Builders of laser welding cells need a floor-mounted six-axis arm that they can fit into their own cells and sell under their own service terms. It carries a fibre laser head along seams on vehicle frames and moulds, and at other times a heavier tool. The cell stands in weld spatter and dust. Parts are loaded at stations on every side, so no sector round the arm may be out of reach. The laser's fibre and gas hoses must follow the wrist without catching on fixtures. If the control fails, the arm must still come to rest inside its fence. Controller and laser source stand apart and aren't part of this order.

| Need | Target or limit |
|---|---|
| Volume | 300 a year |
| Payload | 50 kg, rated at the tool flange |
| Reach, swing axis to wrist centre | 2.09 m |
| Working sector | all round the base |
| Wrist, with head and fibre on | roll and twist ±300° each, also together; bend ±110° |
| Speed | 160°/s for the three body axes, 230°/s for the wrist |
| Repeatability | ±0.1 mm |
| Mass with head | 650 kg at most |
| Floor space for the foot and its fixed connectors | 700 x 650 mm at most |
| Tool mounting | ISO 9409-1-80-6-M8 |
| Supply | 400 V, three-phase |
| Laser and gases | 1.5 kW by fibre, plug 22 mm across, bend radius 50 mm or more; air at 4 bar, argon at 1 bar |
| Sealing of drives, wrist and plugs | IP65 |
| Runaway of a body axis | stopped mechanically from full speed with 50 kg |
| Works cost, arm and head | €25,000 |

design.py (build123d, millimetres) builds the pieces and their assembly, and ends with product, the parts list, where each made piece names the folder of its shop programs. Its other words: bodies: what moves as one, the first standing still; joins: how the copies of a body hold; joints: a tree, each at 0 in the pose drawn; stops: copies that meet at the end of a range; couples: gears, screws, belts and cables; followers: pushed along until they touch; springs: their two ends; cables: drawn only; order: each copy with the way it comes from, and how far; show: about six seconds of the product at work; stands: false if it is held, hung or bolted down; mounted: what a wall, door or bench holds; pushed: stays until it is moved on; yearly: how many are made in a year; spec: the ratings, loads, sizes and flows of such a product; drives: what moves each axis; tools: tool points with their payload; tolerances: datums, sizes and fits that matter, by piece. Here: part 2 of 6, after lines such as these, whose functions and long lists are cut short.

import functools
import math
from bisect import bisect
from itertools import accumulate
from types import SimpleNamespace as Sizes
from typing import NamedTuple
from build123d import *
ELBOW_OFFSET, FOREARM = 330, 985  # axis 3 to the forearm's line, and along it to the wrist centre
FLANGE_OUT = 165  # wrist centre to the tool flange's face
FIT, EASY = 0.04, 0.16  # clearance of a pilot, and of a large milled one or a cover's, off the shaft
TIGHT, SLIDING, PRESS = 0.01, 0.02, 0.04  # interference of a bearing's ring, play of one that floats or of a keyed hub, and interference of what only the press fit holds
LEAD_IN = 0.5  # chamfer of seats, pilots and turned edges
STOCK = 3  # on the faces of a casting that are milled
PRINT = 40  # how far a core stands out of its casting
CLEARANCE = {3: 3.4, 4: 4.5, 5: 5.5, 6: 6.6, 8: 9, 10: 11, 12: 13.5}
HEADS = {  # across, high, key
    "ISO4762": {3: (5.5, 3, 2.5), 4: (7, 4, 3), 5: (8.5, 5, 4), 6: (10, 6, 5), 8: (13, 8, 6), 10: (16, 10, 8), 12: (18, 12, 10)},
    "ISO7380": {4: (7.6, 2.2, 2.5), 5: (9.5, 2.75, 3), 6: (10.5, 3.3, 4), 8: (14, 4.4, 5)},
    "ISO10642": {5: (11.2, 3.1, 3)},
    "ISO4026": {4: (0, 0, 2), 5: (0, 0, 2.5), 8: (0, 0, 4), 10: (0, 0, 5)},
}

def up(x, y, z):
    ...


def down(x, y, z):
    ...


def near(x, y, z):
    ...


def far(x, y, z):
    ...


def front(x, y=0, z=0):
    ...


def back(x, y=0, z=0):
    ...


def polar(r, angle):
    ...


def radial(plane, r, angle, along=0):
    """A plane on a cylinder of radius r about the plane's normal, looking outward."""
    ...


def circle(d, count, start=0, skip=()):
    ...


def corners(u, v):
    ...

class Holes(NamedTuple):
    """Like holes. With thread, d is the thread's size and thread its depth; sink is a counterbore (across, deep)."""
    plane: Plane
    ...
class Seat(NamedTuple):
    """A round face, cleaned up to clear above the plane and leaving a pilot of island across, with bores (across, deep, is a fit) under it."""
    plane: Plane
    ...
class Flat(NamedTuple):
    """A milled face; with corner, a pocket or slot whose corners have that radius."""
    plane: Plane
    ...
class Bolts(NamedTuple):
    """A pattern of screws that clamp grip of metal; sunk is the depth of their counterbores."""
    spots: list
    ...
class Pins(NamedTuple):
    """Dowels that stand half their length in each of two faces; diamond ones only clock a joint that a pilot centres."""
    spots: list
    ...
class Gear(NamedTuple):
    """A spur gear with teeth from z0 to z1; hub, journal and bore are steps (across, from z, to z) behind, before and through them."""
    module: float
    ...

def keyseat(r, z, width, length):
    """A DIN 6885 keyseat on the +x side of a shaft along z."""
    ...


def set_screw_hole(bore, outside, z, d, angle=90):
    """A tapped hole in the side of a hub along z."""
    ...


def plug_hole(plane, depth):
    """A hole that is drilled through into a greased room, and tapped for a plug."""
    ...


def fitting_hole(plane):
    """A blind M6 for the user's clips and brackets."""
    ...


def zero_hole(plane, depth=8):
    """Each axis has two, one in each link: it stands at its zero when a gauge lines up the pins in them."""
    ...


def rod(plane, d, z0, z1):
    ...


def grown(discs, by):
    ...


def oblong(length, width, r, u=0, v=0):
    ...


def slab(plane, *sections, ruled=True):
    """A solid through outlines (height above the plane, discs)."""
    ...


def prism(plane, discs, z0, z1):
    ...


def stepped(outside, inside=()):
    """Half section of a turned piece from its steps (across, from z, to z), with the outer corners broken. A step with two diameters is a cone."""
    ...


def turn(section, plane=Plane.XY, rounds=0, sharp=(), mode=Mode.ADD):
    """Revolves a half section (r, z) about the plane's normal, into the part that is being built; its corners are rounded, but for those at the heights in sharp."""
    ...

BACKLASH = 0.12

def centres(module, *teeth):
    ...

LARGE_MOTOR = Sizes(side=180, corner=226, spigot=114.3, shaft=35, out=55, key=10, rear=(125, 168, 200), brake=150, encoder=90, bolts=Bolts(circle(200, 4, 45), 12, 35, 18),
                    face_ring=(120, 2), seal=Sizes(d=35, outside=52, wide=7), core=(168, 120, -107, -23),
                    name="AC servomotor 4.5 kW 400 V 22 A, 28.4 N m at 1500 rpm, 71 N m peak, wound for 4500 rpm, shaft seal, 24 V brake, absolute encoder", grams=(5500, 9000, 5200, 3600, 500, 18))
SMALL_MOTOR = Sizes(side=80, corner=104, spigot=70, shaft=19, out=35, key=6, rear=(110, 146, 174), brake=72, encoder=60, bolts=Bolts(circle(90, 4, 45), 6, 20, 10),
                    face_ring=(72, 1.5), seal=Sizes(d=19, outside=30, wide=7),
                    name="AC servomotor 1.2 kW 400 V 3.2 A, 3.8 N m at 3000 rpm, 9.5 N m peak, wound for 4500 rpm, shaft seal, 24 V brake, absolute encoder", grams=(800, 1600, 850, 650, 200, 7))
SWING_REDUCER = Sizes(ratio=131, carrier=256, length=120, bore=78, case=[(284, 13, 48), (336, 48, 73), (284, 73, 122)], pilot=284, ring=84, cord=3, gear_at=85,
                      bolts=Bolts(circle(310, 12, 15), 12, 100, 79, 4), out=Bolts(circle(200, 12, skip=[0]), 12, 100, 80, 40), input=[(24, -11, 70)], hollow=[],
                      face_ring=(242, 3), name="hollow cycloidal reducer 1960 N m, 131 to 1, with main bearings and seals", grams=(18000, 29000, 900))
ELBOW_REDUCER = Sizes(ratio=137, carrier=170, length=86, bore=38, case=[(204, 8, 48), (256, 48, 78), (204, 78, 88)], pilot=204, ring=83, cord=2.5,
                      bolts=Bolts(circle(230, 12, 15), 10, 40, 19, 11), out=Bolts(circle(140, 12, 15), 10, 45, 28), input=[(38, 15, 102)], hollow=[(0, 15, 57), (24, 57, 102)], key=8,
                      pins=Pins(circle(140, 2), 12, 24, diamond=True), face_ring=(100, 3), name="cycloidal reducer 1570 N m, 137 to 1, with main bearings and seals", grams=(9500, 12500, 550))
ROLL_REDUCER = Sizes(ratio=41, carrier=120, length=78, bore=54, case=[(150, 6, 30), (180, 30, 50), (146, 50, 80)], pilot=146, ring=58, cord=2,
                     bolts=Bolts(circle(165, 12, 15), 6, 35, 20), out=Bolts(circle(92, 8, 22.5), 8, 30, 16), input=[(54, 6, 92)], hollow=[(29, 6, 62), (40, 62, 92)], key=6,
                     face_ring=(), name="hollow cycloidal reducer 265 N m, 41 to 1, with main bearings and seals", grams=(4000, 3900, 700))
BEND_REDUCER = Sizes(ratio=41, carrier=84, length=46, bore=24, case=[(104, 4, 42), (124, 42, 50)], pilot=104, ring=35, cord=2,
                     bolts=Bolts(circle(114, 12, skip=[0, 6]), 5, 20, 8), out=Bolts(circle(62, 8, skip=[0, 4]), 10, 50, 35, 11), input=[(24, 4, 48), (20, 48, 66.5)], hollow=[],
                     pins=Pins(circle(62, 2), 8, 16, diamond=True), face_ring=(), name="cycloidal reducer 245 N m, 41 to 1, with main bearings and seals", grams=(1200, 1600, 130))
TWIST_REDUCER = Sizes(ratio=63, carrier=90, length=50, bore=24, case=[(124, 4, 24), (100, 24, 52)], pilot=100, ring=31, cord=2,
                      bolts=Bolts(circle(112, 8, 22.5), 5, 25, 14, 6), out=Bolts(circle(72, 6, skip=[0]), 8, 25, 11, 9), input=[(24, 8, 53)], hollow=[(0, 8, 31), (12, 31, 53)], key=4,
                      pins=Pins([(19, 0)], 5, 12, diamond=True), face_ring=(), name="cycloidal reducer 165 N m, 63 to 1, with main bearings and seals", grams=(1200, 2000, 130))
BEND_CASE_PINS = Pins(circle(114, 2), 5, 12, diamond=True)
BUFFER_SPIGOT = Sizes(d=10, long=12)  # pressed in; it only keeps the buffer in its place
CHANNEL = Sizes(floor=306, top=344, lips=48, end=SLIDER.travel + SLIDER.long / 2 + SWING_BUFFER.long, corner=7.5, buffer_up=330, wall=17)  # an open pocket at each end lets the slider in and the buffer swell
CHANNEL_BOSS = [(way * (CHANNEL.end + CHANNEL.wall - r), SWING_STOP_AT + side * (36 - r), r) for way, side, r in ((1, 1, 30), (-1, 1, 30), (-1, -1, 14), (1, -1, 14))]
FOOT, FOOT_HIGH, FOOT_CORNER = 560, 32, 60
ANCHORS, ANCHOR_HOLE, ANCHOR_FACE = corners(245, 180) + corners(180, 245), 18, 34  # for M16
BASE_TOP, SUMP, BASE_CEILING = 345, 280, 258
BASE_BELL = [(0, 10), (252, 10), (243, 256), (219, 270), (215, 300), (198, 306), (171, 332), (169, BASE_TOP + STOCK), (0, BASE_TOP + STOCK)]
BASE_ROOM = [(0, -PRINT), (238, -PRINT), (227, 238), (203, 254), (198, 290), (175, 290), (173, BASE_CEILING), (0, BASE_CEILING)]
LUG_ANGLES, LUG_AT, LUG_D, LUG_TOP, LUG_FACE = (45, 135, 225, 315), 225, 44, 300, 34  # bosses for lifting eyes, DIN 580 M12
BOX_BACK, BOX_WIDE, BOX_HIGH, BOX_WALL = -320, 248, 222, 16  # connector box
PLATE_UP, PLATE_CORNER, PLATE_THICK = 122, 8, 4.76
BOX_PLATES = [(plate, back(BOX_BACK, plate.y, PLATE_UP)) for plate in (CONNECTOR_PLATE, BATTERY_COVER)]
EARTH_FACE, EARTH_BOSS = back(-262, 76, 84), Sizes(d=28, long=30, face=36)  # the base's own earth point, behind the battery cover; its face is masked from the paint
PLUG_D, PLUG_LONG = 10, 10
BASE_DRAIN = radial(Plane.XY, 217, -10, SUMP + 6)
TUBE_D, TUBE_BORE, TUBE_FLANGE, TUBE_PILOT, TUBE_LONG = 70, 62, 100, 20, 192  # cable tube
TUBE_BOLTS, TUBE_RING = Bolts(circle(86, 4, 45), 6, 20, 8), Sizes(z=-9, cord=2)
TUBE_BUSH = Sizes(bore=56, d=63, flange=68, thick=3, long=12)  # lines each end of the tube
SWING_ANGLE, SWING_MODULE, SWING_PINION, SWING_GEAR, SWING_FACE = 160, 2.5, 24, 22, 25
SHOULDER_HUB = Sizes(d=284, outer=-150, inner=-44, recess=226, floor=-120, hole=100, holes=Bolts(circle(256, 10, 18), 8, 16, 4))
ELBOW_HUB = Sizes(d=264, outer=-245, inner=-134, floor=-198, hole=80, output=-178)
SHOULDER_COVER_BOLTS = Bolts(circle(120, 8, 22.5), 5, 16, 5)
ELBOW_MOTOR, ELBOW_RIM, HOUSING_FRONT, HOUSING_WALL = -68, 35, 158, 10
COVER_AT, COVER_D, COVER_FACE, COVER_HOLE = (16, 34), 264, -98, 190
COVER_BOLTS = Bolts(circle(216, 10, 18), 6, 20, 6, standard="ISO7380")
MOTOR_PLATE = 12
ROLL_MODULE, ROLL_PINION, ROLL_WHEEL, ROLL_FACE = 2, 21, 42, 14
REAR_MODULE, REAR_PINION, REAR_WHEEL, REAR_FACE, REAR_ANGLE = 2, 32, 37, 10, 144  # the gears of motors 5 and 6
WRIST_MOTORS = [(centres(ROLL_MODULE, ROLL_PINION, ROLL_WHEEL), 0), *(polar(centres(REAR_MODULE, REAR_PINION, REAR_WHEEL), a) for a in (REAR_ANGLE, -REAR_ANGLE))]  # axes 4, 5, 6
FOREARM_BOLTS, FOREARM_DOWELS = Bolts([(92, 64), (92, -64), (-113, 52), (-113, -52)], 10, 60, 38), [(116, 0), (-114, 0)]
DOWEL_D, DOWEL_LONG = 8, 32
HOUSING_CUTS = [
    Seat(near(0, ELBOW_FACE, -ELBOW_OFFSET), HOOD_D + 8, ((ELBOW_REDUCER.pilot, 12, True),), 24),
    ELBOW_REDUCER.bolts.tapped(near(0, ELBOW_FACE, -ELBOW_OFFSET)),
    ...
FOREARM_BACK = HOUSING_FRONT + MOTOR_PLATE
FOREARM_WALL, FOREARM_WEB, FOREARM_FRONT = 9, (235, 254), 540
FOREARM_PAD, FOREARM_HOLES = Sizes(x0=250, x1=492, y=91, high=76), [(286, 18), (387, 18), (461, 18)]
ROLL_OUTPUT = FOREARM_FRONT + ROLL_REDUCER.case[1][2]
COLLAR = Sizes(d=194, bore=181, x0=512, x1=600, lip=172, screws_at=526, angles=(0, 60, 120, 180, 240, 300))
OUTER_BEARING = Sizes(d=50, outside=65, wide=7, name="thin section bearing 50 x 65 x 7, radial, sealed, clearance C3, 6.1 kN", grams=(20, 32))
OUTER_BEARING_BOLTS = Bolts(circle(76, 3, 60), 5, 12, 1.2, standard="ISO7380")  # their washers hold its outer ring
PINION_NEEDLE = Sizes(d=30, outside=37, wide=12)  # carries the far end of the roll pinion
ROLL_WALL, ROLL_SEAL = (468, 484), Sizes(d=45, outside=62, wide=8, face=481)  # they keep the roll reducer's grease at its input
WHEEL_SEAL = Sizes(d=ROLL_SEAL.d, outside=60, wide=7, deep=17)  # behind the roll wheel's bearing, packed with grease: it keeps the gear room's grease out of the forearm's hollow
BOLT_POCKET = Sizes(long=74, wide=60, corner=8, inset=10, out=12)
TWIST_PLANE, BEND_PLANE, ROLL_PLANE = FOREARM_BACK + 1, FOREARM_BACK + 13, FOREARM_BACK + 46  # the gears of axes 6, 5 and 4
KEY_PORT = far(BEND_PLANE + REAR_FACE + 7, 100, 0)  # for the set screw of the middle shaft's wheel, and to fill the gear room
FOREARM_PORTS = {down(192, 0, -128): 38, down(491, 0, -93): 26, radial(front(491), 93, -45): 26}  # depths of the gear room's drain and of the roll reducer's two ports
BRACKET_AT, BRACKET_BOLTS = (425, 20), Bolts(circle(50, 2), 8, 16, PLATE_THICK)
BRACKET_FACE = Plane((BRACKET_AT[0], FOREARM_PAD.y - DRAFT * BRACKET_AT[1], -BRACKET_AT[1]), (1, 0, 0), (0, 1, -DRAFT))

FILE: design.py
FOREARM_FITTINGS = [  # tapped holes in the side pads, for the bracket and on the top; each ends blind in a boss, so that the room inside stays shut
    *(Holes(side(x, way * FOREARM_PAD.y, 0), [(0, -way * z)], 8, 23, 19) for x, z in FOREARM_HOLES for side, way in ((near, -1), (far, 1))), BRACKET_BOLTS.tapped(BRACKET_FACE, 15),
    *(fitting_hole(Plane(spot, z_dir=normal)) for spot, normal in (((268, -51, 78.5), (0, -0.43, 0.9)), ((295, 42, 81.5), (0, 0.32, 0.95)))), fitting_hole(radial(front(490), 94.5, 36))]

FOREARM_CUTS = [
    Flat(back(FOREARM_BACK), 276, 220),
    Seat(back(FOREARM_WEB[0]), 94, ((OUTER_BEARING.outside - TIGHT, OUTER_BEARING.wide, True), (WHEEL_SEAL.outside, WHEEL_SEAL.deep, True))),
    OUTER_BEARING_BOLTS.tapped(back(FOREARM_WEB[0])),
    Seat(back(FOREARM_WEB[0], 0, WRIST_MOTORS[0][0]), 46, ((PINION_NEEDLE.outside, PINION_NEEDLE.wide + 1, True),)),
    Seat(front(ROLL_SEAL.face), 76, ((ROLL_SEAL.outside, ROLL_SEAL.wide, True), (54, ROLL_SEAL.face - ROLL_WALL[0] + 2, False))),
    Holes(back(FOREARM_BACK), FOREARM_BOLTS.spots, CLEARANCE[10], FOREARM_BOLTS.grip - MOTOR_PLATE + 1),
    Holes(back(FOREARM_BACK), FOREARM_DOWELS, DOWEL_D, 13, reamed=True),
    Seat(front(FOREARM_FRONT), COLLAR.d + 8, ((ROLL_REDUCER.pilot, 32, True),)),
    Seat(front(COLLAR.x0), COLLAR.d + 10, clear=FOREARM_FRONT - COLLAR.x0, island=COLLAR.bore - EASY),
    ROLL_REDUCER.bolts.tapped(front(FOREARM_FRONT)),
    *(Flat((up if z > 0 else down)(HOUSING_FRONT + FOREARM_BOLTS.grip + BOLT_POCKET.long / 2, y + math.copysign(BOLT_POCKET.out, y), z - math.copysign(BOLT_POCKET.inset, z)), BOLT_POCKET.long, BOLT_POCKET.wide, 46, BOLT_POCKET.corner) for z, y in FOREARM_BOLTS.spots),
    *FOREARM_FITTINGS,
    Holes(KEY_PORT, [(0, 0)], PLUG_D, 28, 26),
    *(plug_hole(*port) for port in FOREARM_PORTS.items()),
    zero_hole(far(478, FOREARM_PAD.y, 0)),
    *(Holes(radial(front(COLLAR.screws_at), COLLAR.bore / 2, a), [(0, 0)], 5, 14, 11.5) for a in COLLAR.angles),
]

# ------------------------------------------------------------------ take-up of the head's lines, on the line bracket; u is forward, v is down
# From the glands the lines run in one sleeve back round a sheave, and slide forward through two guides to the wrist. As roll and twist wind them on,
# the sheave's carriage comes forward along a slot
LINES = Sizes(d=16, bend=55, apart=3.8, wire=2, wire_at=4.5, sleeve_from=-60)
TAKE_UP = Sizes(v=100, front=-70, stroke=500, play=0.4)
SHEAVE_AT, FIXED_RUN, MOVING_RUN = TAKE_UP.front - TAKE_UP.stroke, TAKE_UP.v - LINES.bend, TAKE_UP.v + LINES.bend
SHEAVE = Sizes(d=126, wide=24.5, bore=8.2, groove=8.5, flare=10)
SHEAVE_GROOVE = LINES.bend - LINES.d / 2 + SHEAVE.groove  # the centre of the groove's round
SHEAVE_BLANK = stepped([(SHEAVE.d, 0, SHEAVE.wide)])
SHEAVE_BORE, SHEAVE_HOLES = (Holes(up(0, 0, SHEAVE.wide), spots, d, SHEAVE.wide + 0.5) for spots, d in (([(0, 0)], SHEAVE.bore), (circle(60, 6), 24)))
# The carriage's tongue runs in the slot, between its foot and the washers of two pins. The sheave turns on one
CARRIAGE, INSERT = Sizes(long=95, wide=28, corner=5, foot=8, tongue=14, pins=73), Sizes(d=7, long=12)
CARRIAGE_HIGH, CARRIAGE_PINS = CARRIAGE.foot + PLATE_THICK + TAKE_UP.play, circle(CARRIAGE.pins, 2)
CARRIAGE_CUTS = [Holes(up(0, 0, CARRIAGE_HIGH), CARRIAGE_PINS, INSERT.d, CARRIAGE_HIGH + 0.5)]
SHOULDER_SCREW = Sizes(d=8, thread=6, tip=11, neck=(4.6, 2.6), head=(13, 5.5), key=4, sheave=25, anchor=10)  # ISO 7379, in two lengths
CARRIAGE_WASHER, WIRE_EYE = Sizes(d=25, hole=6.4, thick=1.5), Sizes(d=16, hole=8.2, thick=7, root=12, groove=3)
REEL = Sizes(d=64, high=28, drum=28, mouth=28, nozzle=6, ear=8, bolts=Bolts(circle(80, 2, 90), 6, 16, 3))
REEL_AT = (SHEAVE_AT - CARRIAGE.pins - WIRE_EYE.d / 2 - REEL.mouth, TAKE_UP.v + REEL.drum)
REEL_MOUTH = front(REEL.mouth, -REEL.drum, TAKE_UP.play + CARRIAGE_WASHER.thick + WIRE_EYE.thick / 2)
# Each P-clip grips a guide, up against its collar. The guide flares both ways on the lines' bend radius, and its throat passes the fibre's plug.
CLIP_D, CLIP_OUT, CLIP_THICK, CLIP_WIDE = 40, 32.5, 1.5, 14
GUIDE = Sizes(collar=43, long=50, throat=22.5, flare=LINES.bend - LINES.d / 2, u=15)
GUIDE_BLANK = stepped([(GUIDE.collar, -GUIDE.long / 2, -CLIP_WIDE / 2), (CLIP_D, -CLIP_WIDE / 2, GUIDE.long / 2)])
GUIDE_CENTRE = GUIDE.throat / 2 + GUIDE.flare
GUIDE_FLARE = [(GUIDE_CENTRE - math.sqrt(GUIDE.flare**2 - z**2), z) for z in (GUIDE.long / 2, 0, -GUIDE.long / 2)]
# The bracket stands on two posts on the forearm and on a spacer on a cast pad of the elbow housing.
BRACKET_POST, BRACKET_SPACER = Sizes(across=13, long=20, stud=BRACKET_BOLTS.d, stud_long=14), Sizes(d=12, hole=6.4, thick=12)
BRACKET_BACK, ANCHOR_AT = BRACKET_FACE.offset(BRACKET_POST.long), (10, FIXED_RUN)
STAY_BOLTS = Bolts([(-525, 25)], 6, 30, PLATE_THICK)
CLIP_BOLTS = Bolts([(GUIDE.u, MOVING_RUN - CLIP_OUT)], 6, 30, PLATE_THICK + BRACKET_SPACER.thick + CLIP_THICK)
BRACKET_SIZE, GLAND_FLANGE = Sizes(pad=40, top=-14, strip=44, tab=11, corner=5, edge=0.3), Sizes(u=54, wide=92, high=62, bend=6, corner=28)
GLAND_FACE = front(GLAND_FLANGE.u + PLATE_THICK, FIXED_RUN, PLATE_THICK)
BRACKET_HOLES = {**{place: CLEARANCE[bolts.d] for bolts in (BRACKET_BOLTS, STAY_BOLTS, CLIP_BOLTS) for place in bolts.spots}, ANCHOR_AT: SHOULDER_SCREW.thread + 0.4,
                 **{(REEL_AT[0] + u, REEL_AT[1] + v): CLEARANCE[REEL.bolts.d] for u, v in REEL.bolts.spots}}
STAY_FACE, STAY_PAD = Plane(BRACKET_BACK.location * Pos(*STAY_BOLTS.spots[0], -BRACKET_SPACER.thick)), [(0, -4), (16, -4), (12, 0), (0, 0)]
HOUSING_CUTS.append(Holes(STAY_FACE, [(0, 0)], STAY_BOLTS.d, 18, 15.5))

# ------------------------------------------------------------------ wrist, from the wrist centre
NECK_FRONT, NECK_D, NECK_BORE = -258, 168, 116
NECK_HOLES = [(45, 35), (55, 70), (90, 80)]  # holes for fittings: from the rear, angle
NECK_PILOT, NECK_BOLTS, NECK_PINS = 30, Bolts(corners(*polar(68, 20)), 10, 40, 20, 70), Pins(circle(142, 2, 90), 8, 16, diamond=True)  # the screws go in from between the cheeks
CROSS, CHEEK_IN, BOSS_IN, CROTCH, CROTCH_D = -180, 65, 50, -160, 78
WRIST_ROWS = [(-254, -83, 83, -83, 83, 2.02), (-232, -92, 92, -85, 85, 2.3), (-190, -101, 101, -79, 79, 3), (-150, -103, 103, -66, 66, 3.5), (-110, -100, 100, -48, 48, 3.5)]
NEAR_CHEEK, FAR_CHEEK, CHEEK_OUT, CHEEK_ROUND = [(0, 0, 85), (CROSS, 0, 54)], [(0, 0, 56), (CROSS, 0, 54)], 107, 14
LARGE_COVER = Sizes(d=160, face=111, bore=134, thick=4, bolts=Bolts(circle(145, 12, 15), 5, 12, 4, standard="ISO7380"))
SMALL_COVER = Sizes(d=104, face=106, bore=82, thick=5, bolts=Bolts(circle(93, 4, 45), 4, 12, 5, standard="ISO7380"))
# In each cheek a train of spur gears, in grease, leads from the cross shaft to the bend axis
CHEEK_MODULE, CHEEK_TEETH, BEND_IDLER, BEND_TEETH, TWIST_IDLER, CHEEK_PLANE, CHEEK_FACE, CHEEK_RIM = 1.5, 50, 52, 86, 35, 87, 12, 8
NEAR_IDLERS = [-centres(CHEEK_MODULE, BEND_IDLER, BEND_TEETH)]
FAR_IDLERS = [CROSS + centres(CHEEK_MODULE, CHEEK_TEETH, TWIST_IDLER), -centres(CHEEK_MODULE, CHEEK_TEETH, TWIST_IDLER)]
GEAR_WAY = Sizes(y0=84, y1=101, near=43, far=30, rear=25)  # half heights: the idlers slide in from the bend axis
IDLER_PIN = Sizes(tip=15, head=22, low=73, top=106, boss=20)  # pressed in from outside
CARTRIDGE = Sizes(d=62, flange=80, y0=48, seat=72, y1=78, bolts=Bolts(circle(71, 4, 45), 4, 16, 6))
BEND_OUTPUT, PIVOT_AT = CARTRIDGE.seat - BEND_REDUCER.case[1][1], 60
PIVOT_BEARING = Sizes(d=60, outside=78, wide=10, name="thin section bearing 60 x 78 x 10, radial, 11.4 kN", grams=(42, 62))  # it floats on the trunnion, and the bend reducer locates the hand
PIVOT_SEAL = Sizes(d=PIVOT_BEARING.d, outside=75, wide=8, top=PIVOT_AT - 0.5)
WRIST_PORTS = {up(CROSS, 0, 77): 50, down(CROSS, 0, -77): 50, down(-132, -90, -64): 42, down(0, -90, -85): 22, down(-132, 90, -55): 34, down(0, 90, -56): 19}  # depths; two for the mitre gears and two for each cheek

WRIST_CUTS = [
    Seat(back(NECK_FRONT - NECK_PILOT), NECK_BORE + 20, ((CARTRIDGE.d, 92, True),)),
    Seat(back(NECK_FRONT), NECK_D + 12, clear=NECK_PILOT, island=NECK_BORE - 2 * FIT),
    NECK_PINS.reamed(back(NECK_FRONT)),
    CARTRIDGE.bolts.tapped(back(NECK_FRONT - NECK_PILOT)),
    Seat(near(0, -LARGE_COVER.face, 0), LARGE_COVER.d + 12, ((LARGE_COVER.bore, LARGE_COVER.face - CARTRIDGE.seat, True), (BEND_REDUCER.pilot, LARGE_COVER.face - BOSS_IN + 3, True))),
    LARGE_COVER.bolts.tapped(near(0, -LARGE_COVER.face, 0), LARGE_COVER.face - GEAR_WAY.y1),
    Seat(far(0, SMALL_COVER.face, 0), SMALL_COVER.d + 10, ((SMALL_COVER.bore, SMALL_COVER.face - PIVOT_AT - PIVOT_BEARING.wide, True), (PIVOT_BEARING.outside - TIGHT, SMALL_COVER.face - PIVOT_AT, True),
                                                           (PIVOT_SEAL.outside, SMALL_COVER.face - BOSS_IN + 3, True))),
    SMALL_COVER.bolts.tapped(far(0, SMALL_COVER.face, 0)),
    *(cut for side, way in ((near, -1), (far, 1)) for cut in (
        Seat(side(CROSS, way * SMALL_COVER.face, 0), SMALL_COVER.d + 10, ((SMALL_COVER.bore, SMALL_COVER.face - CARTRIDGE.seat, True), (CARTRIDGE.d, SMALL_COVER.face + 1, True))),
        SMALL_COVER.bolts.tapped(side(CROSS, way * SMALL_COVER.face, 0)))),
    *(Seat(side(x, way * CHEEK_OUT, 0), 0, ((IDLER_PIN.head, CHEEK_OUT - CHEEK_PLANE, True), (IDLER_PIN.tip, CHEEK_OUT - IDLER_PIN.low + 1, True))) for side, way, places in ((near, -1, NEAR_IDLERS), (far, 1, FAR_IDLERS)) for x in places),
]
WRIST_HOLES = [
    *NECK_BOLTS.sunk_deep(front(NECK_FRONT + NECK_BOLTS.grip + NECK_BOLTS.sunk), back(NECK_FRONT)),
    BEND_CASE_PINS.reamed(near(0, -CARTRIDGE.seat, 0)),
    BEND_REDUCER.bolts.tapped(near(0, -CARTRIDGE.seat, 0)),
    *(CARTRIDGE.bolts.tapped(side(CROSS, way * CARTRIDGE.seat, 0)) for side, way in ((near, -1), (far, 1))),
    *(plug_hole(*port) for port in WRIST_PORTS.items()),
    zero_hole(down(0, 60, -52)),
]

HAND_HUB, HAND_HALF, HAND_FRONT = 122, 48, 121
HAND_NOSE = [(0, 20), (46, 20), (46, 73), (62, 88), (62, HAND_FRONT + STOCK), (0, HAND_FRONT + STOCK)]
TWIST_OUTPUT, TWIST_BEARING_AT = HAND_FRONT + TWIST_REDUCER.case[0][2], 30
TRUNNION = Sizes(pilot=34, lip=66, bolts=Bolts(circle(45, 4, 45), 5, 35, 24, 6))
BEARINGS = {"6902": (15, 28, 7), "6003": (17, 35, 10), "6805": (25, 37, 7)}
TWIST_JOURNAL = TWIST_BEARING_AT + BEARINGS["6003"][2]
RETAINER = Sizes(pilot=38, nose=4, seat=80, flange=56, bolts=Bolts(circle(46, 3, 60), 4, 12, 4))  # it holds the twist bearing against the mitre gear's thrust
HAND_PORTS = {down(0, 0, -61): 48, back(-61): 48, up(84.5, 0, 62): 35, down(84.5, 0, -62): 35}  # depths; two for the mitre gears and two for the twist reducer

HAND_CUTS = [
    Seat(near(0, -HAND_HALF, 0), HAND_HUB + 8, ((BEND_REDUCER.pilot + 3, 15, False), (BEND_REDUCER.carrier, HAND_HALF - BEND_OUTPUT, True))),
    BEND_REDUCER.out.tapped(near(0, -BEND_OUTPUT, 0)),
    BEND_REDUCER.pins.reamed(near(0, -BEND_OUTPUT, 0)),
    Seat(far(0, HAND_HALF, 0), HAND_HUB + 8, ((TRUNNION.pilot, 66, True),)),
    TRUNNION.bolts.tapped(far(0, HAND_HALF, 0)),
    Seat(front(HAND_FRONT), HAND_HUB + 10, ((TWIST_REDUCER.pilot, 30, True), (RETAINER.flange + 4, HAND_FRONT - RETAINER.seat, False), (RETAINER.pilot, HAND_FRONT - TWIST_JOURNAL - 2, True),
                                            (BEARINGS["6003"][1] - TIGHT, HAND_FRONT - TWIST_BEARING_AT, True), (33, HAND_FRONT - 8, False))),
    RETAINER.bolts.tapped(front(RETAINER.seat)),
    *(plug_hole(*port) for port in HAND_PORTS.items()),
    zero_hole(down(0, 36, -HAND_HUB / 2)),
    zero_hole(down(108, 0, -62)),
    TWIST_REDUCER.bolts.tapped(front(HAND_FRONT)),
]

# ------------------------------------------------------------------ turned pieces: half sections along z, and what is milled or drilled in them
def ring_groove(d, z, cord):
    """The step of an O-ring's groove in a pilot of diameter d: the cord is squeezed by a fifth."""
    return round(2 * (d - 1.6 * cord)) / 2, z - 0.75 * cord, z + 0.75 * cord


def sealed_pilot(d, long, groove):
    """The steps of a pilot under z = 0, with its O-ring's groove."""
    return [(d, -long, groove[1]), groove, (d, groove[2], 0)]


TUBE_GROOVE, TUBE_SEATS = ring_groove(TUBE_D, TUBE_RING.z, TUBE_RING.cord), (TUBE_BUSH.long + 1 - TUBE_PILOT, TUBE_LONG - TUBE_BUSH.long - 1)
CABLE_TUBE = stepped([*sealed_pilot(TUBE_D - FIT, TUBE_PILOT, TUBE_GROOVE), (TUBE_FLANGE, 0, TUBE_BOLTS.grip), (TUBE_D, TUBE_BOLTS.grip, TUBE_LONG)],
                     [(TUBE_BUSH.d, -TUBE_PILOT, TUBE_SEATS[0]), (TUBE_BORE, *TUBE_SEATS), (TUBE_BUSH.d, TUBE_SEATS[1], TUBE_LONG)])
CABLE_TUBE_CUTS = [TUBE_BOLTS.passed(down(0, 0, 0))]

SHOULDER_COVER_TOP, ELBOW_DISC_THICK, ELBOW_DISC_TOP = 8, 8, 13
HUB_RING, CHEEK_RING = Sizes(z=-5, cord=2, pilot=9), Sizes(z=-2, cord=1.5, pilot=5)  # the O-rings in the covers' pilots
SHOULDER_GROOVE, ELBOW_GROOVE = (ring_groove(hub.hole, HUB_RING.z, HUB_RING.cord) for hub in (SHOULDER_HUB, ELBOW_HUB))
SHOULDER_COVER = stepped([*sealed_pilot(SHOULDER_HUB.hole - FIT, HUB_RING.pilot, SHOULDER_GROOVE), (136, 0, SHOULDER_COVER_BOLTS.grip), (100, 92, SHOULDER_COVER_BOLTS.grip, SHOULDER_COVER_TOP)])
SHOULDER_COVER_CUTS = [SHOULDER_COVER_BOLTS.passed(up(0, 0, SHOULDER_COVER_BOLTS.grip)), Holes(up(0, 0, SHOULDER_COVER_TOP), [(0, 0)], PLUG_D, 24, 20.5)]
ELBOW_DISC = stepped([*sealed_pilot(ELBOW_HUB.hole - FIT, HUB_RING.pilot, ELBOW_GROOVE), (190, 0, ELBOW_DISC_THICK), (104, 94, ELBOW_DISC_THICK, ELBOW_DISC_TOP)])
ELBOW_DISC_CUTS = [ELBOW_REDUCER.out._replace(grip=ELBOW_DISC_THICK).passed(up(0, 0, ELBOW_DISC_THICK)), Holes(up(0, 0, ELBOW_DISC_TOP), [(0, 0)], PLUG_D, 29, 25.5)]
HOUSING_COVER = stepped([(COVER_HOLE - EASY, -3, 0), (COVER_D, 0, COVER_BOLTS.grip), (160, 148, COVER_BOLTS.grip, COVER_BOLTS.grip + 4)])
HOUSING_COVER_CUTS = [COVER_BOLTS.passed(up(0, 0, COVER_BOLTS.grip))]

COLLAR_LONG, COLLAR_SCREW, HEAD_SINK = COLLAR.x1 - COLLAR.x0, 16, 0.5
COLLAR_RING = stepped([(COLLAR.d, 0, COLLAR_LONG)], [(COLLAR.bore, 0, COLLAR_LONG - 6), (COLLAR.lip, COLLAR_LONG - 6, COLLAR_LONG)])
COLLAR_CUTS = [Holes(radial(Plane.XY, COLLAR.d / 2, a, COLLAR.screws_at - COLLAR.x0), [(0, 0)], CLEARANCE[5], 8, cone=HEADS["ISO10642"][5][0] + 2 * HEAD_SINK) for a in COLLAR.angles]
NECK_LONG, NECK_WEB = FOREARM + NECK_FRONT - ROLL_OUTPUT, ROLL_REDUCER.out.grip
NECK_SEAL = Sizes(d=25, outside=40, wide=7)  # on the middle shaft: it keeps the roll reducer's grease out of the neck
NECK = stepped([(NECK_D, -4, NECK_LONG)], [(ROLL_REDUCER.carrier, -4, 0), (NECK_SEAL.outside, 0, NECK_SEAL.wide + 1), (NECK_SEAL.outside - 4, NECK_SEAL.wide + 1, NECK_WEB), (NECK_BORE, NECK_WEB, NECK_LONG)])
NECK_CUTS = [ROLL_REDUCER.out.passed(down(0, 0, 0)), NECK_BOLTS.tapped(up(0, 0, NECK_LONG)), NECK_PINS.reamed(up(0, 0, NECK_LONG)), zero_hole(radial(Plane.XY, NECK_D / 2, -90, 22)),
             *(Holes(radial(Plane.XY, NECK_D / 2, a, z), [(0, 0)], 8, 16, 12) for z, a in NECK_HOLES)]


def buffer_section(buffer):
    return stepped([(BUFFER_SPIGOT.d + PRESS, -BUFFER_SPIGOT.long, 0), (buffer.d, 0, buffer.long)])


def cover_groove(sizes):
    return ring_groove(sizes.bore, CHEEK_RING.z, CHEEK_RING.cord)


def cover(sizes, dish=()):
    outside = [*sealed_pilot(sizes.bore - EASY, CHEEK_RING.pilot, cover_groove(sizes)), (sizes.d, 0, sizes.thick)]
    return stepped(outside, dish and [(0, -CHEEK_RING.pilot, sizes.thick - dish[1]), (dish[0], sizes.thick - dish[1], sizes.thick)])


BEND_COVER, BEND_COVER_CUTS = cover(LARGE_COVER), [LARGE_COVER.bolts.passed(up(0, 0, LARGE_COVER.thick))]
PULLEY_COVER, PULLEY_COVER_CUTS = cover(SMALL_COVER, (76, 3.5)), [SMALL_COVER.bolts.passed(up(0, 0, SMALL_COVER.thick))]

# Bevel gears, shafts and their bearings
SHAFT_D, MIDDLE_D, MIDDLE_BORE, KEY_LONG = 12, 25, 14, 12
LARGE_MITRE = Sizes(module=2, teeth=28, face=9, hub=40, back=45, screw=5, screw_at=38)
SMALL_MITRE = Sizes(module=1.5, teeth=20, face=6, hub=21, back=26, screw=4, screw_at=22)
SHIM = Sizes(rim=3, thick=0.5)  # behind each mitre gear on a solid shaft, chosen to set its mesh
CROSS_D, CROSS_OUTSIDE, CROSS_WIDE = BEARINGS["6902"]
CROSS_SEAT = CROSS_OUTSIDE - TIGHT
CROSS_BEARINGS = (CARTRIDGE.y0, CARTRIDGE.y1 - CROSS_WIDE)
CROSS_SHOULDER, CROSS_LAND = CROSS_D + 4, (CARTRIDGE.y0 + CROSS_WIDE, CROSS_BEARINGS[1])
CROSS_SEATS = [(CROSS_OUTSIDE - 4, *CROSS_LAND), (CROSS_SEAT, CROSS_BEARINGS[1], CARTRIDGE.y1)]

CROSS_CARTRIDGE = stepped([(CARTRIDGE.d - FIT, CARTRIDGE.y0, CARTRIDGE.seat), (CARTRIDGE.flange, CARTRIDGE.seat, CARTRIDGE.y1)], [(CROSS_SEAT, CARTRIDGE.y0, CARTRIDGE.y0 + CROSS_WIDE), *CROSS_SEATS])
CROSS_CARTRIDGE_CUTS = [CARTRIDGE.bolts.passed(up(0, 0, CARTRIDGE.y1))]
CROSS_SPACER = stepped([(CROSS_SHOULDER, *CROSS_LAND)], [(CROSS_D + 0.1, *CROSS_LAND)])  # between the inner rings, so that the end screw clamps no balls
TRUNNION_LIP = PIVOT_AT + PIVOT_BEARING.wide + 1
TRUNNION_SLEEVE = stepped([(TRUNNION.pilot - FIT, HAND_HALF - 4, HAND_HALF), (PIVOT_BEARING.d - SLIDING, HAND_HALF, TRUNNION_LIP), (TRUNNION.lip, TRUNNION_LIP, CARTRIDGE.y1)],
                          [(CROSS_SEAT, HAND_HALF - 4, CARTRIDGE.y0 + CROSS_WIDE), *CROSS_SEATS])
TRUNNION_CUTS = [TRUNNION.bolts.passed(up(0, 0, CARTRIDGE.y1))]
_, MIDDLE_OUTSIDE, MIDDLE_WIDE = BEARINGS["6805"]
MIDDLE_SEAT = MIDDLE_OUTSIDE - TIGHT
AXIAL_FLANGE = CROSS - NECK_FRONT + NECK_PILOT
AXIAL_END = AXIAL_FLANGE + CARTRIDGE.bolts.grip
MIDDLE_BEARINGS = (LARGE_MITRE.back, AXIAL_END - MIDDLE_WIDE)
NEEDLE, TAIL_NEEDLE, MIDDLE_NEEDLE = Sizes(d=SHAFT_D, outside=16, wide=10), Sizes(d=SHAFT_D, outside=18, wide=12), Sizes(d=MIDDLE_D, outside=32, wide=16)
# A lip seal shuts each gap between two shafts, so that the gear room's grease stays there with the forearm down. Each shares the seat of a needle bearing, and runs on hardened, ground shafting.
MIDDLE_SEAL, INNER_SEAL, SEAL_GAP = Sizes(d=MIDDLE_D, outside=MIDDLE_NEEDLE.outside, wide=4), Sizes(d=SHAFT_D, outside=NEEDLE.outside, wide=3), 1
# A second middle seal, behind the front bearing and packed with grease, keeps the mitre gears' grease out of the neck with the forearm up
MITRE_SEAL_BACK = LARGE_MITRE.back + MIDDLE_WIDE + SEAL_GAP + MIDDLE_SEAL.wide
SEAL_RIB = (MIDDLE_D + 4, MITRE_SEAL_BACK, MITRE_SEAL_BACK + 3)
AXIAL_CARTRIDGE = stepped([(CARTRIDGE.d - FIT, LARGE_MITRE.back, AXIAL_FLANGE), (CARTRIDGE.flange, AXIAL_FLANGE, AXIAL_END)],
                          [(MIDDLE_SEAT, LARGE_MITRE.back, LARGE_MITRE.back + MIDDLE_WIDE), (MIDDLE_SEAL.outside, LARGE_MITRE.back + MIDDLE_WIDE, MITRE_SEAL_BACK), SEAL_RIB,
                           (MIDDLE_OUTSIDE - 4, SEAL_RIB[2], MIDDLE_BEARINGS[1]), (MIDDLE_SEAT, MIDDLE_BEARINGS[1], AXIAL_END)])
AXIAL_CARTRIDGE_CUTS = [CARTRIDGE.bolts.passed(up(0, 0, AXIAL_END))]

SLIP = SHAFT_D - SLIDING
# The shaft ends that carry the cheeks' gears; a screw and a washer clamp each gear to its shoulder. At the bend's peak torque the keys bear 75 MPa (cross shaft) and 70 MPa (reducer).
CROSS_END = Sizes(d=CROSS_D, y=94.5, key=5, key_long=14, key_at=86, hub=((19, 2), 28), washer=Sizes(d=18, hole=6.4, thick=1.6), screw=Bolts([(0, 0)], 6, 20, 2.1, standard="ISO7380"))
INPUT_END = Sizes(d=BEND_REDUCER.input[1][0], y=BEND_OUTPUT + BEND_REDUCER.input[1][2], key=6, key_long=16, key_at=87, hub=((30, 2), 36), washer=Sizes(d=24, hole=8.4, thick=2), screw=Bolts([(0, 0)], 8, 16, 2.5, standard="ISO7380"))
BEARING_WASHER = Sizes(d=15, hole=5.3, thick=OUTER_BEARING_BOLTS.grip)
SMALL_KEY_AT, LARGE_KEY_AT, SMALL_TOE, LARGE_TOE = 19, 36.5, 12, 27


def end_cuts(end, origin=0):
    """The keyseat and the tapped hole of a shaft end."""
    return [keyseat(end.d / 2, end.key_at - origin, end.key, end.key_long), end.screw.tapped(up(0, 0, end.y - origin))]


def washer_at(end):
    return end.y + end.screw.grip - end.washer.thick


def cross_shaft(mitre, d, toe, mitre_key):
    journal, end, taper = CROSS_D + TIGHT, CROSS_END.d - SLIDING, CARTRIDGE.y1 - 1
    section = stepped([(d - SLIDING, toe, mitre.back), (CROSS_SHOULDER, mitre.back, CARTRIDGE.y0), (journal, CARTRIDGE.y0, taper), (journal, end, taper, CARTRIDGE.y1), (end, CARTRIDGE.y1, CROSS_END.y)])
    return section, [keyseat(d / 2, *mitre_key), *end_cuts(CROSS_END)]


BEND_CROSS_SHAFT, BEND_CROSS_CUTS = cross_shaft(LARGE_MITRE, CROSS_D, LARGE_TOE, (LARGE_KEY_AT, CROSS_END.key, CROSS_END.key_long))
TWIST_CROSS_SHAFT, TWIST_CROSS_CUTS = cross_shaft(SMALL_MITRE, SHAFT_D, SMALL_TOE, (SMALL_KEY_AT, 4, KEY_LONG))
BEND_INPUT_CUTS = end_cuts(INPUT_END, BEND_OUTPUT)
TWIST_SOCKET, TWIST_KEY_AT = TWIST_OUTPUT - TWIST_REDUCER.input[0][2], 103
SMALL_CIRCLIP = Sizes(d=17, groove=16.2, thick=1, wide=2.3, lug=3.8, lug_wide=3.4, gap=3.3, hole=1.7)  # DIN 471
LARGE_CIRCLIP = Sizes(d=48, groove=45.5, thick=1.75, wide=5, lug=6.9, lug_wide=5, gap=7, hole=2.5)
CIRCLIP_PLAY = 0.1
TWIST_SHAFT = stepped([(SLIP, SMALL_TOE, SMALL_MITRE.back), (20, SMALL_MITRE.back, TWIST_BEARING_AT), (SMALL_CIRCLIP.d + TIGHT, TWIST_BEARING_AT, TWIST_JOURNAL),
                       (SMALL_CIRCLIP.groove, TWIST_JOURNAL, TWIST_JOURNAL + SMALL_CIRCLIP.thick + CIRCLIP_PLAY), (SMALL_CIRCLIP.d + TIGHT, TWIST_JOURNAL + SMALL_CIRCLIP.thick + CIRCLIP_PLAY, TWIST_JOURNAL + 4),
                       (16, TWIST_JOURNAL + 4, TWIST_SOCKET - 0.5), (SLIP, TWIST_SOCKET - 0.5, TWIST_SOCKET + 20)])
TWIST_SHAFT_CUTS = [keyseat(SHAFT_D / 2, z, 4, KEY_LONG) for z in (SMALL_KEY_AT, TWIST_KEY_AT)]
RETAINER_TOP = RETAINER.seat + RETAINER.bolts.grip
BEARING_RETAINER = stepped([(BEARINGS["6003"][1] - 0.5, TWIST_JOURNAL, TWIST_JOURNAL + RETAINER.nose), (RETAINER.pilot - FIT, TWIST_JOURNAL + RETAINER.nose, RETAINER.seat), (RETAINER.flange, RETAINER.seat, RETAINER_TOP)],
                           [(31, TWIST_JOURNAL, RETAINER_TOP)])
BEARING_RETAINER_CUTS = [RETAINER.bolts.passed(up(0, 0, RETAINER_TOP))]
IDLER_D, IDLER_OUTSIDE, IDLER_WIDE = BEARINGS["6003"]
# An idler's outer ring turns under the load, so only it is tight; the inner ring slides on the pin, whose head clamps it. That leaves 3 to 18 microns of the C3 clearance.
IDLER_AXLE = stepped([(IDLER_PIN.tip + PRESS, IDLER_PIN.low, CHEEK_PLANE), (IDLER_D - SLIDING, CHEEK_PLANE, CHEEK_PLANE + IDLER_WIDE), (IDLER_PIN.head + PRESS, CHEEK_PLANE + IDLER_WIDE, IDLER_PIN.top)])
IDLER_AXLE_CUTS = [Holes(up(0, 0, IDLER_PIN.top), [(0, 0)], 6, 14, 10)]  # for a puller

# Spur gears; a pinion's z runs from its motor's flange, a cheek gear's from the wrist's middle.
# They run at up to 15 m/s, so their flanks are finished after case hardening, to ISO 1328 grade 6.
SWING_GEARING = Gear(SWING_MODULE, SWING_PINION, LARGE_MOTOR.out - SWING_FACE, LARGE_MOTOR.out, [(51, 6, LARGE_MOTOR.out - SWING_FACE)], [(LARGE_MOTOR.shaft, 6, LARGE_MOTOR.out)], LARGE_MOTOR.key, 8, 18, backlash=BACKLASH)
ROLL_TEETH, ROLL_END = ROLL_PLANE - HOUSING_FRONT, FOREARM_WEB[0] + PINION_NEEDLE.wide - HOUSING_FRONT
ROLL_GEARING = Gear(ROLL_MODULE, ROLL_PINION, ROLL_TEETH, ROLL_TEETH + ROLL_FACE, [(35, 5, ROLL_TEETH)], [(SMALL_MOTOR.shaft, 5, ROLL_END)], SMALL_MOTOR.key, 5, 22, [(PINION_NEEDLE.d, ROLL_TEETH + ROLL_FACE, ROLL_END)])
WHEEL_LONG = FOREARM_WEB[0] - ROLL_PLANE
WHEEL_GEARING = Gear(ROLL_MODULE, ROLL_WHEEL, -ROLL_FACE, 0, [(57, -WHEEL_LONG, -ROLL_FACE)], [(LARGE_CIRCLIP.d, -WHEEL_LONG, 0)], 6)


def rear_gear(teeth, hub, hub_long, bore, key, screw):
    return Gear(REAR_MODULE, teeth, 0, REAR_FACE, [(hub, -hub_long, 0)], [(bore, -hub_long, REAR_FACE)], key, screw, -hub_long / 2)


def cheek_gear(teeth, end):
    """Dished inside its rim, which sinks the end washer and lightens the wrist."""
    top, recess, ((nose, long), hub) = CHEEK_PLANE + CHEEK_FACE, washer_at(end), end.hub
    return Gear(CHEEK_MODULE, teeth, CHEEK_PLANE, top, [(nose, CARTRIDGE.y1, CARTRIDGE.y1 + long), (hub, CARTRIDGE.y1 + long, CHEEK_PLANE)],
                [(end.d, CARTRIDGE.y1, recess), (CHEEK_MODULE * teeth - 2 * CHEEK_RIM, recess, top)], end.key)


def idler_gear(teeth):
    top, shoulder = CHEEK_PLANE + CHEEK_FACE, CHEEK_PLANE + IDLER_WIDE
    return Gear(CHEEK_MODULE, teeth, CHEEK_PLANE, top, [], [(IDLER_OUTSIDE - TIGHT, CHEEK_PLANE, shoulder), (IDLER_OUTSIDE - 4, shoulder, top)])


MOTOR_GEARING = rear_gear(REAR_PINION, 35, BEND_PLANE - TWIST_PLANE, SMALL_MOTOR.shaft, SMALL_MOTOR.key, 5)  # turned round on motor 6; on both motors it lies wholly on the shaft
MIDDLE_GEARING, INNER_GEARING = rear_gear(REAR_WHEEL, 41, 14, MIDDLE_D, 4, 5), rear_gear(REAR_WHEEL, 22, 8, SHAFT_D, 4, 4)
CHEEK_GEARING, BEND_GEARING, BEND_IDLING, TWIST_IDLING = cheek_gear(CHEEK_TEETH, CROSS_END), cheek_gear(BEND_TEETH, INPUT_END), idler_gear(BEND_IDLER), idler_gear(TWIST_IDLER)

# The three concentric shafts in the forearm
# The middle shaft is located at the wrist and floats at the rear; the inner shaft is located on it, by a thrust bearing behind its mitre gear and a washer behind the middle shaft's end.
APEX = FOREARM + CROSS
SET_COLLAR, THRUST_BEARING, THRUST_WASHER = Sizes(d=40, long=12, shoulder=28.5, screw=5, screw_at=7), Sizes(d=21, thick=5), Sizes(d=24, thick=BEND_PLANE - TWIST_PLANE - REAR_FACE)
MIDDLE_SEAL_SEAT, INNER_SEAL_SEAT = MIDDLE_NEEDLE.wide + SEAL_GAP + MIDDLE_SEAL.wide, NEEDLE.wide + SEAL_GAP + INNER_SEAL.wide
MIDDLE_TOE, MIDDLE_END = SMALL_MITRE.back + THRUST_BEARING.thick, APEX - BEND_PLANE
MIDDLE_SHAFT = stepped([(MIDDLE_D, MIDDLE_TOE, MIDDLE_END)])
NEEDLE_WAY = Holes(up(0, 0, MIDDLE_END), [(0, 0)], NEEDLE.outside + 0.5, 110, point=118)  # a needle bearing lies this far in, so that the inner shaft doesn't whirl
REAR_NEEDLE_AT = MIDDLE_END - NEEDLE_WAY.depth - NEEDLE.wide
NEEDLE_SEATS = [NEEDLE_WAY, Holes(up(0, 0, REAR_NEEDLE_AT + NEEDLE.wide), [(0, 0)], NEEDLE.outside, NEEDLE.wide + 0.5, reamed=True),
                *(Holes(end, [(0, 0)], d, deep + 0.5, cone=d + 2 * LEAD_IN, reamed=True) for end, d, deep in ((down(0, 0, MIDDLE_TOE), NEEDLE.outside, INNER_SEAL_SEAT), (up(0, 0, MIDDLE_END), TAIL_NEEDLE.outside, TAIL_NEEDLE.wide)))]
MIDDLE_SHAFT_CUTS = [keyseat(MIDDLE_D / 2, z, 4, KEY_LONG) for z in (LARGE_KEY_AT + 2, MIDDLE_END - TAIL_NEEDLE.wide - KEY_LONG / 2)]
INNER_END = APEX - TWIST_PLANE - INNER_GEARING.hub[0][1]
INNER_SHAFT = stepped([(SHAFT_D, SMALL_TOE, INNER_END)])
INNER_SHAFT_CUTS = [keyseat(SHAFT_D / 2, z, 4, KEY_LONG) for z in (SMALL_KEY_AT, INNER_END - 9)]
OUTER_TAIL, OUTER_GROOVE, OUTER_JOURNAL = -6, -LARGE_CIRCLIP.thick - CIRCLIP_PLAY, WHEEL_LONG + OUTER_BEARING.wide
OUTER_SHOULDER = OUTER_JOURNAL + 2.5
OUTER_HARD = (OUTER_SHOULDER, ROLL_WALL[1] - ROLL_PLANE)  # the outer shaft's skin is hard from one seal to the other, and their tracks are plunge ground, without lead
OUTER_SOCKET = ROLL_OUTPUT - ROLL_REDUCER.input[0][2] - ROLL_PLANE
OUTER_LONG, OUTER_KEYS, OUTER_KEY_LONG, OUTER_SPIGOT = OUTER_SOCKET + 29, (10, OUTER_SOCKET + 14), 14, ROLL_REDUCER.hollow[1][0]
OUTER_SHAFT = stepped([(LARGE_CIRCLIP.d - SLIDING, OUTER_TAIL, OUTER_GROOVE), (LARGE_CIRCLIP.groove, OUTER_GROOVE, 0), (LARGE_CIRCLIP.d - SLIDING, 0, WHEEL_LONG), (OUTER_BEARING.d + TIGHT, WHEEL_LONG, OUTER_JOURNAL),
                       (54, OUTER_JOURNAL, OUTER_SHOULDER), (ROLL_SEAL.d, OUTER_SHOULDER, OUTER_SOCKET - 0.5), (OUTER_SPIGOT - FIT, OUTER_SOCKET - 0.5, OUTER_LONG)],
                      [(MIDDLE_NEEDLE.outside, OUTER_TAIL, OUTER_TAIL + MIDDLE_SEAL_SEAT), (28, OUTER_TAIL + MIDDLE_SEAL_SEAT, OUTER_LONG)])
OUTER_SHAFT_CUTS = [keyseat(d / 2, z, 6, OUTER_KEY_LONG) for d, z in zip((LARGE_CIRCLIP.d, OUTER_SPIGOT), OUTER_KEYS)]

MOTOR_PLATE_CUTS = [
    *(Seat(up(u, v, MOTOR_PLATE), 0, ((SMALL_MOTOR.spigot, MOTOR_PLATE + 0.5, True),)) for u, v in WRIST_MOTORS),
    Seat(up(0, 0, MOTOR_PLATE), 0, ((28, 8.5, False),)),  # room for the hub of the inner shaft's wheel
    *(SMALL_MOTOR.bolts.tapped(up(u, v, MOTOR_PLATE), MOTOR_PLATE + 0.5) for u, v in WRIST_MOTORS),
    Holes(up(0, 0, MOTOR_PLATE), FOREARM_BOLTS.spots, CLEARANCE[10], MOTOR_PLATE + 0.5),
    Holes(up(0, 0, MOTOR_PLATE), FOREARM_DOWELS, DOWEL_D, MOTOR_PLATE + 2, reamed=True),
]

# ------------------------------------------------------------------ tool flange and laser head; z runs along the tool's axis
FLANGE_THICK, FLANGE_PILOT, FLANGE_RECESS, FLANGE_PIN = FLANGE_OUT - TWIST_OUTPUT, 50, 6, Pins([(40, 0)], 8, 16, diamond=True)
TOOL_BOLTS = Bolts(circle(80, 6, 30), 8, 16, 5.5, 8.5)  # ISO 9409-1-80-6-M8
TOOL_FLANGE = stepped([(TWIST_REDUCER.bore - FIT, -3, 0), (100 - FIT, 0, FLANGE_THICK)], [(0, -3, FLANGE_THICK - FLANGE_RECESS), (FLANGE_PILOT, FLANGE_THICK - FLANGE_RECESS, FLANGE_THICK)])
TOOL_FLANGE_CUTS = [TWIST_REDUCER.out.passed(up(0, 0, FLANGE_THICK)), TOOL_BOLTS.tapped(up(0, 0, FLANGE_THICK)), FLANGE_PIN.reamed(up(0, 0, FLANGE_THICK)),
                    TWIST_REDUCER.pins.reamed(up(0, 0, FLANGE_THICK - FLANGE_RECESS), FLANGE_THICK - FLANGE_RECESS), zero_hole(radial(Plane.XY, 50, 180, 5.5), 6)]
ADAPTER_D, ADAPTER_THICK, HEAD_PLATE, HEAD_BOLTS = 140, TOOL_BOLTS.grip + TOOL_BOLTS.sunk, (100, 116, 10, 8), Bolts(corners(36, 48), 6, 20, 10)
ADAPTER = stepped([(FLANGE_PILOT - FIT, -5, 0), (ADAPTER_D, 0, ADAPTER_THICK)])
ANCHOR_HOLE = Holes(near(0, -ADAPTER_D / 2, ADAPTER_THICK / 2), [(0, 0)], SHOULDER_SCREW.thread, 16, 13.5, (11, 0.3))  # for the lines' wire rope, on the fibre's side
ADAPTER_CUTS = [TOOL_BOLTS.passed(up(0, 0, ADAPTER_THICK)), HEAD_BOLTS.tapped(up(0, 0, ADAPTER_THICK), ADAPTER_THICK + 0.5), FLANGE_PIN.reamed(up(0, 0, ADAPTER_THICK), ADAPTER_THICK), ANCHOR_HOLE]
BODY_SIDE, BODY_LONG, BODY_CORNER, MIRROR_D, MIRROR_AT = 80, 138, 5, 40, 72
BODY_BOLTS, MIRROR_BOLTS = Bolts(corners(30, 30), 5, 16, 4.5, 5.5), Bolts(circle(24, 2), 4, 12, 5.5, 4.5)
BODY_PINS, MIRROR_PIN = Pins(circle(64, 2, 90), 5, 12), Pins([(0, 14)], 5, 12)  # they clock the mirror to the body, one way round only
HEAD_PLATE_CUTS = [*(bolts.passed(down(0, 0, 0)) for bolts in (BODY_BOLTS, MIRROR_BOLTS, HEAD_BOLTS)), *(pins.reamed(down(0, 0, 0), HEAD_PLATE[2]) for pins in (BODY_PINS, MIRROR_PIN))]
BARREL_LONG, BARREL_PILOT, BARREL_IN, BARREL_BOLTS, COLLIMATOR_BOLTS = 57, 48, 3, Bolts(circle(64, 6, 30), 4, 20, 10, 47), Bolts(circle(45, 4, 45), 4, 40, 33)
COLLIMATOR_FACE, COLLIMATOR_PILOT, COLLIMATOR_IN, COLLIMATOR_LONG = near(0, -BODY_SIDE / 2, MIRROR_AT), 30, 16, 28
HEAD_BODY_CUTS = [
    Seat(down(0, 0, 0), 0, ((MIRROR_D, MIRROR_AT + 22, True),)), BODY_BOLTS.tapped(down(0, 0, 0)), BODY_PINS.reamed(down(0, 0, 0)),
    Seat(up(0, 0, BODY_LONG), 0, ((BARREL_PILOT, BARREL_IN, True), (32, BODY_LONG - MIRROR_AT - 20, False))), BARREL_BOLTS.tapped(up(0, 0, BODY_LONG)),
    Seat(COLLIMATOR_FACE, 0, ((COLLIMATOR_PILOT, COLLIMATOR_IN, True), (20, 26, False))), COLLIMATOR_BOLTS.tapped(COLLIMATOR_FACE),
]
# Optics: the fibre's light is collimated, turned by a copper mirror and focused through a cover glass.
FOCUS_LENS, COLLIMATING_LENS, COVER_GLASS, LENS_CORD = Sizes(d=38.1, thick=8, z=-1.4), Sizes(d=25.4, thick=6, z=1.6 - COLLIMATOR_IN), Sizes(d=25.4, thick=2), 2
AIR_AT, SPACER_D, SPACER_AT, SPACER_LONG, NOZZLE_D, NOZZLE_LONG, GAS_AT, FIBRE_D = 36, 32, 45, 86, 26, 34, 8, 16
SPACER_BORE, NOZZLE_PILOT, BEAM_WAY = 18, 20, 20
PILOT_RELIEF = 0.3  # under the pilots of barrel and collimator, so that each seats on its flange alone
LENS_BARREL = stepped([(BARREL_PILOT - FIT, PILOT_RELIEF - BARREL_IN, 0), (76, 0, BARREL_BOLTS.grip), (69, 62, BARREL_BOLTS.grip, BARREL_LONG)],
                      [(FOCUS_LENS.d + 0.1, PILOT_RELIEF - BARREL_IN, FOCUS_LENS.z + FOCUS_LENS.thick), (33, FOCUS_LENS.z + FOCUS_LENS.thick, 10), (BEAM_WAY, 10, SPACER_AT), (SPACER_D, SPACER_AT, BARREL_LONG)])
# The cover glass lies in a drawer on the far side, under an O-ring that seals it to the slot's roof
DRAWER, DRAWER_SLOT = Sizes(wide=32, long=68, thick=11.8, corner=3, inner=16, pocket=3.5), Sizes(wide=42, high=12, z=21)
GLASS_DRAWER_CUTS = [Seat(up(0, 0, DRAWER.thick), 0, ((COVER_GLASS.d + 0.1, DRAWER.pocket, True), (BEAM_WAY, DRAWER.thick + 0.5, False)))]
THUMB_SCREW = Sizes(d=4, long=20, collar=8, head=16, high=9.5, knurl=3.5)
PORT_FACE, AIR_PORT, SPACER_SCREW = (13, 1.5), radial(Plane.XY, 33, 0, AIR_AT), Sizes(angle=120, z=SPACER_AT + 6)
LENS_BARREL_CUTS = [*BARREL_BOLTS.sunk_deep(up(0, 0, BARREL_LONG), down(0, 0, 0)), Holes(AIR_PORT, [(0, 0)], 5, 25, 9, PORT_FACE), Holes(radial(Plane.XY, 33, 180, AIR_AT), [(0, 0)], 13, 27),
                    Holes(radial(Plane.XY, 31.5, SPACER_SCREW.angle, SPACER_SCREW.z), [(0, 0)], 5, 21, 17.5),
                    Flat(near(0, DRAWER.inner, DRAWER_SLOT.z), DRAWER_SLOT.wide, DRAWER_SLOT.high, 56, DRAWER_SLOT.high / 2), Holes(radial(Plane.XY, 34, 180, DRAWER_SLOT.z), [(0, 0)], THUMB_SCREW.d, 18, 15.5)]
SPACER = stepped([(SPACER_D - FIT, 0, 14), (SPACER_D - FIT, 28, 14, SPACER_LONG - 12), (28, SPACER_LONG - 12, SPACER_LONG)], [(SPACER_BORE, 0, SPACER_LONG - 12), (NOZZLE_PILOT, SPACER_LONG - 12, SPACER_LONG)])
SPACER_CUTS = [*(Flat(radial(Plane.XY, 5, a, 44), 54, 14, 12, 7) for a in (0, 180)), set_screw_hole(NOZZLE_PILOT, 28, SPACER_LONG - 5, 4)]
NOZZLE = stepped([(NOZZLE_PILOT - FIT, -10, 0), (NOZZLE_D, 0, 16), (NOZZLE_D, 12, 16, NOZZLE_LONG)])
NOZZLE_BORES = [Holes(down(0, 0, -10), [(0, 0)], 6.5, 16), Holes(up(0, 0, NOZZLE_LONG), [(0, 0)], 10, NOZZLE_LONG - 4)]  # narrow where the beam enters, so that the gas leaves by the tip
# A stainless pipe, silver-soldered into the nozzle, keeps the gas hose and its union beside the barrel, away from the weld's heat and spatter.
GAS_PIPE, GAS_UNION = Sizes(d=6, wall=1, angle=225, start=6, out=44, bend=15, end=-71), Sizes(d=13, long=35, socket=15)
NOZZLE_CUTS = [Holes(radial(Plane.XY, NOZZLE_D / 2, 0, GAS_AT), [(0, 0)], GAS_PIPE.d + 0.1, 11)]
COLLIMATOR_BORE = 21
COLLIMATOR = stepped([(COLLIMATOR_PILOT - FIT, PILOT_RELIEF - COLLIMATOR_IN, 0), (54, 0, COLLIMATOR_LONG)],
                     [(COLLIMATING_LENS.d + 0.1, PILOT_RELIEF - COLLIMATOR_IN, COLLIMATING_LENS.z + COLLIMATING_LENS.thick), (COLLIMATOR_BORE, COLLIMATING_LENS.z + COLLIMATING_LENS.thick, COLLIMATOR_LONG)])
COLLIMATOR_CUTS = [COLLIMATOR_BOLTS._replace(grip=COLLIMATOR_LONG).passed(up(0, 0, COLLIMATOR_LONG))]

# ------------------------------------------------------------------ sheet pieces and the battery board
BAND = Sizes(thick=3.04, wide=14, bend=3.04, gap=3, straight=4, ear=24, hole=15, at=COLLAR.x1 - 8, angle=128, screw=6, screw_long=20)
SOCKETS, SOCKET_CUT, SOCKET_CORNER, SOCKET_FLANGE, SOCKET_BOLTS = [(0, -32), (0, 32)], (86, 35), 2, (115, 45, 4, 29), Bolts(corners(51.5, 16), 4, 8, 4)  # size 16 B housings
BOARD, BOARD_POSTS, POST_LONG, POST_D = (88, 56, 1.6), corners(40, 24), 10, 4.2
CELLS, CELL_PEGS, PEG_D = (17.5, -0.5), [(-23.25, 6), (23.25, -6)], 2.65  # two AA holders
BOARD_PLUGS, PLUG_HIGH = [(11 * k - 27.5, -22) for k in range(6)], 6  # a two-pin header for each encoder
EARTH_AT, EARTH_STUD, EARTH_LUG = (52, -24), Sizes(d=5, long=12), Sizes(wide=8.5, thick=1.7, long=20, tube=4.8, bore=3.1, barrel=7)
EARTH_WASHER = Sizes(d=10, hole=5.3, thick=0.6, teeth=10)
EARTH_SCREW = Bolts([(0, 0)], 5, 16, EARTH_WASHER.thick + EARTH_LUG.thick)


# ================================================================== castings: the outer body, the cores, and the machined piece
@functools.cache
def base_body():
    foot, box = oblong(FOOT, FOOT, FOOT_CORNER), oblong(200, BOX_WIDE, 14, BOX_BACK + 98.5)
    with BuildPart() as cast:
        turn(BASE_BELL, rounds=7, sharp=[BASE_TOP + STOCK])
        add(slab(Plane.XY, (-STOCK, grown(foot, 1)), (FOOT_HIGH, foot)))
        add(slab(Plane.XY, (-STOCK, grown(box, 4)), (BOX_HIGH - 8, box), (BOX_HIGH, grown(box, -8))))
        for angle in LUG_ANGLES:
            turn([(0, 10), (LUG_D / 2 + 7, 10), (LUG_D / 2, LUG_TOP + 2), (0, LUG_TOP + 2)], up(*polar(LUG_AT, angle), 0), 4)
        add(slab(Plane.XY, (10, grown(CHANNEL_BOSS, 7)), (CHANNEL.top, CHANNEL_BOSS)))
    return cast.part


@functools.cache
def base_cores():
    with BuildPart() as core:
        turn(BASE_ROOM, rounds=7, sharp=[-PRINT])
        add(prism(BASE_DRAIN, [(-12, 0, 15), (12, 0, 15)], -50, 0), mode=Mode.SUBTRACT)
        add(prism(Plane.XY, oblong(160, BOX_WIDE - 2 * BOX_WALL - 8, 14, BOX_BACK + BOX_WALL + 84), 16, BOX_HIGH - BOX_WALL))
        add(prism(EARTH_FACE, [(0, 0, EARTH_BOSS.d / 2), (0, 40, EARTH_BOSS.d / 2)], -EARTH_BOSS.long, STOCK), mode=Mode.SUBTRACT)
        add([prism(face, oblong(*plate.window, 12), -40, PRINT) for plate, face in BOX_PLATES])
        add(rod(Plane.XY, TUBE_D - 2 * STOCK, 0, SUMP + 20))
        turn([(0, SUMP + STOCK), (SWING_REDUCER.pilot / 2 - STOCK, SUMP + STOCK), (SWING_REDUCER.pilot / 2 - STOCK, BASE_TOP + PRINT), (0, BASE_TOP + PRINT)], rounds=3, sharp=[BASE_TOP + PRINT])
    return [core.part]
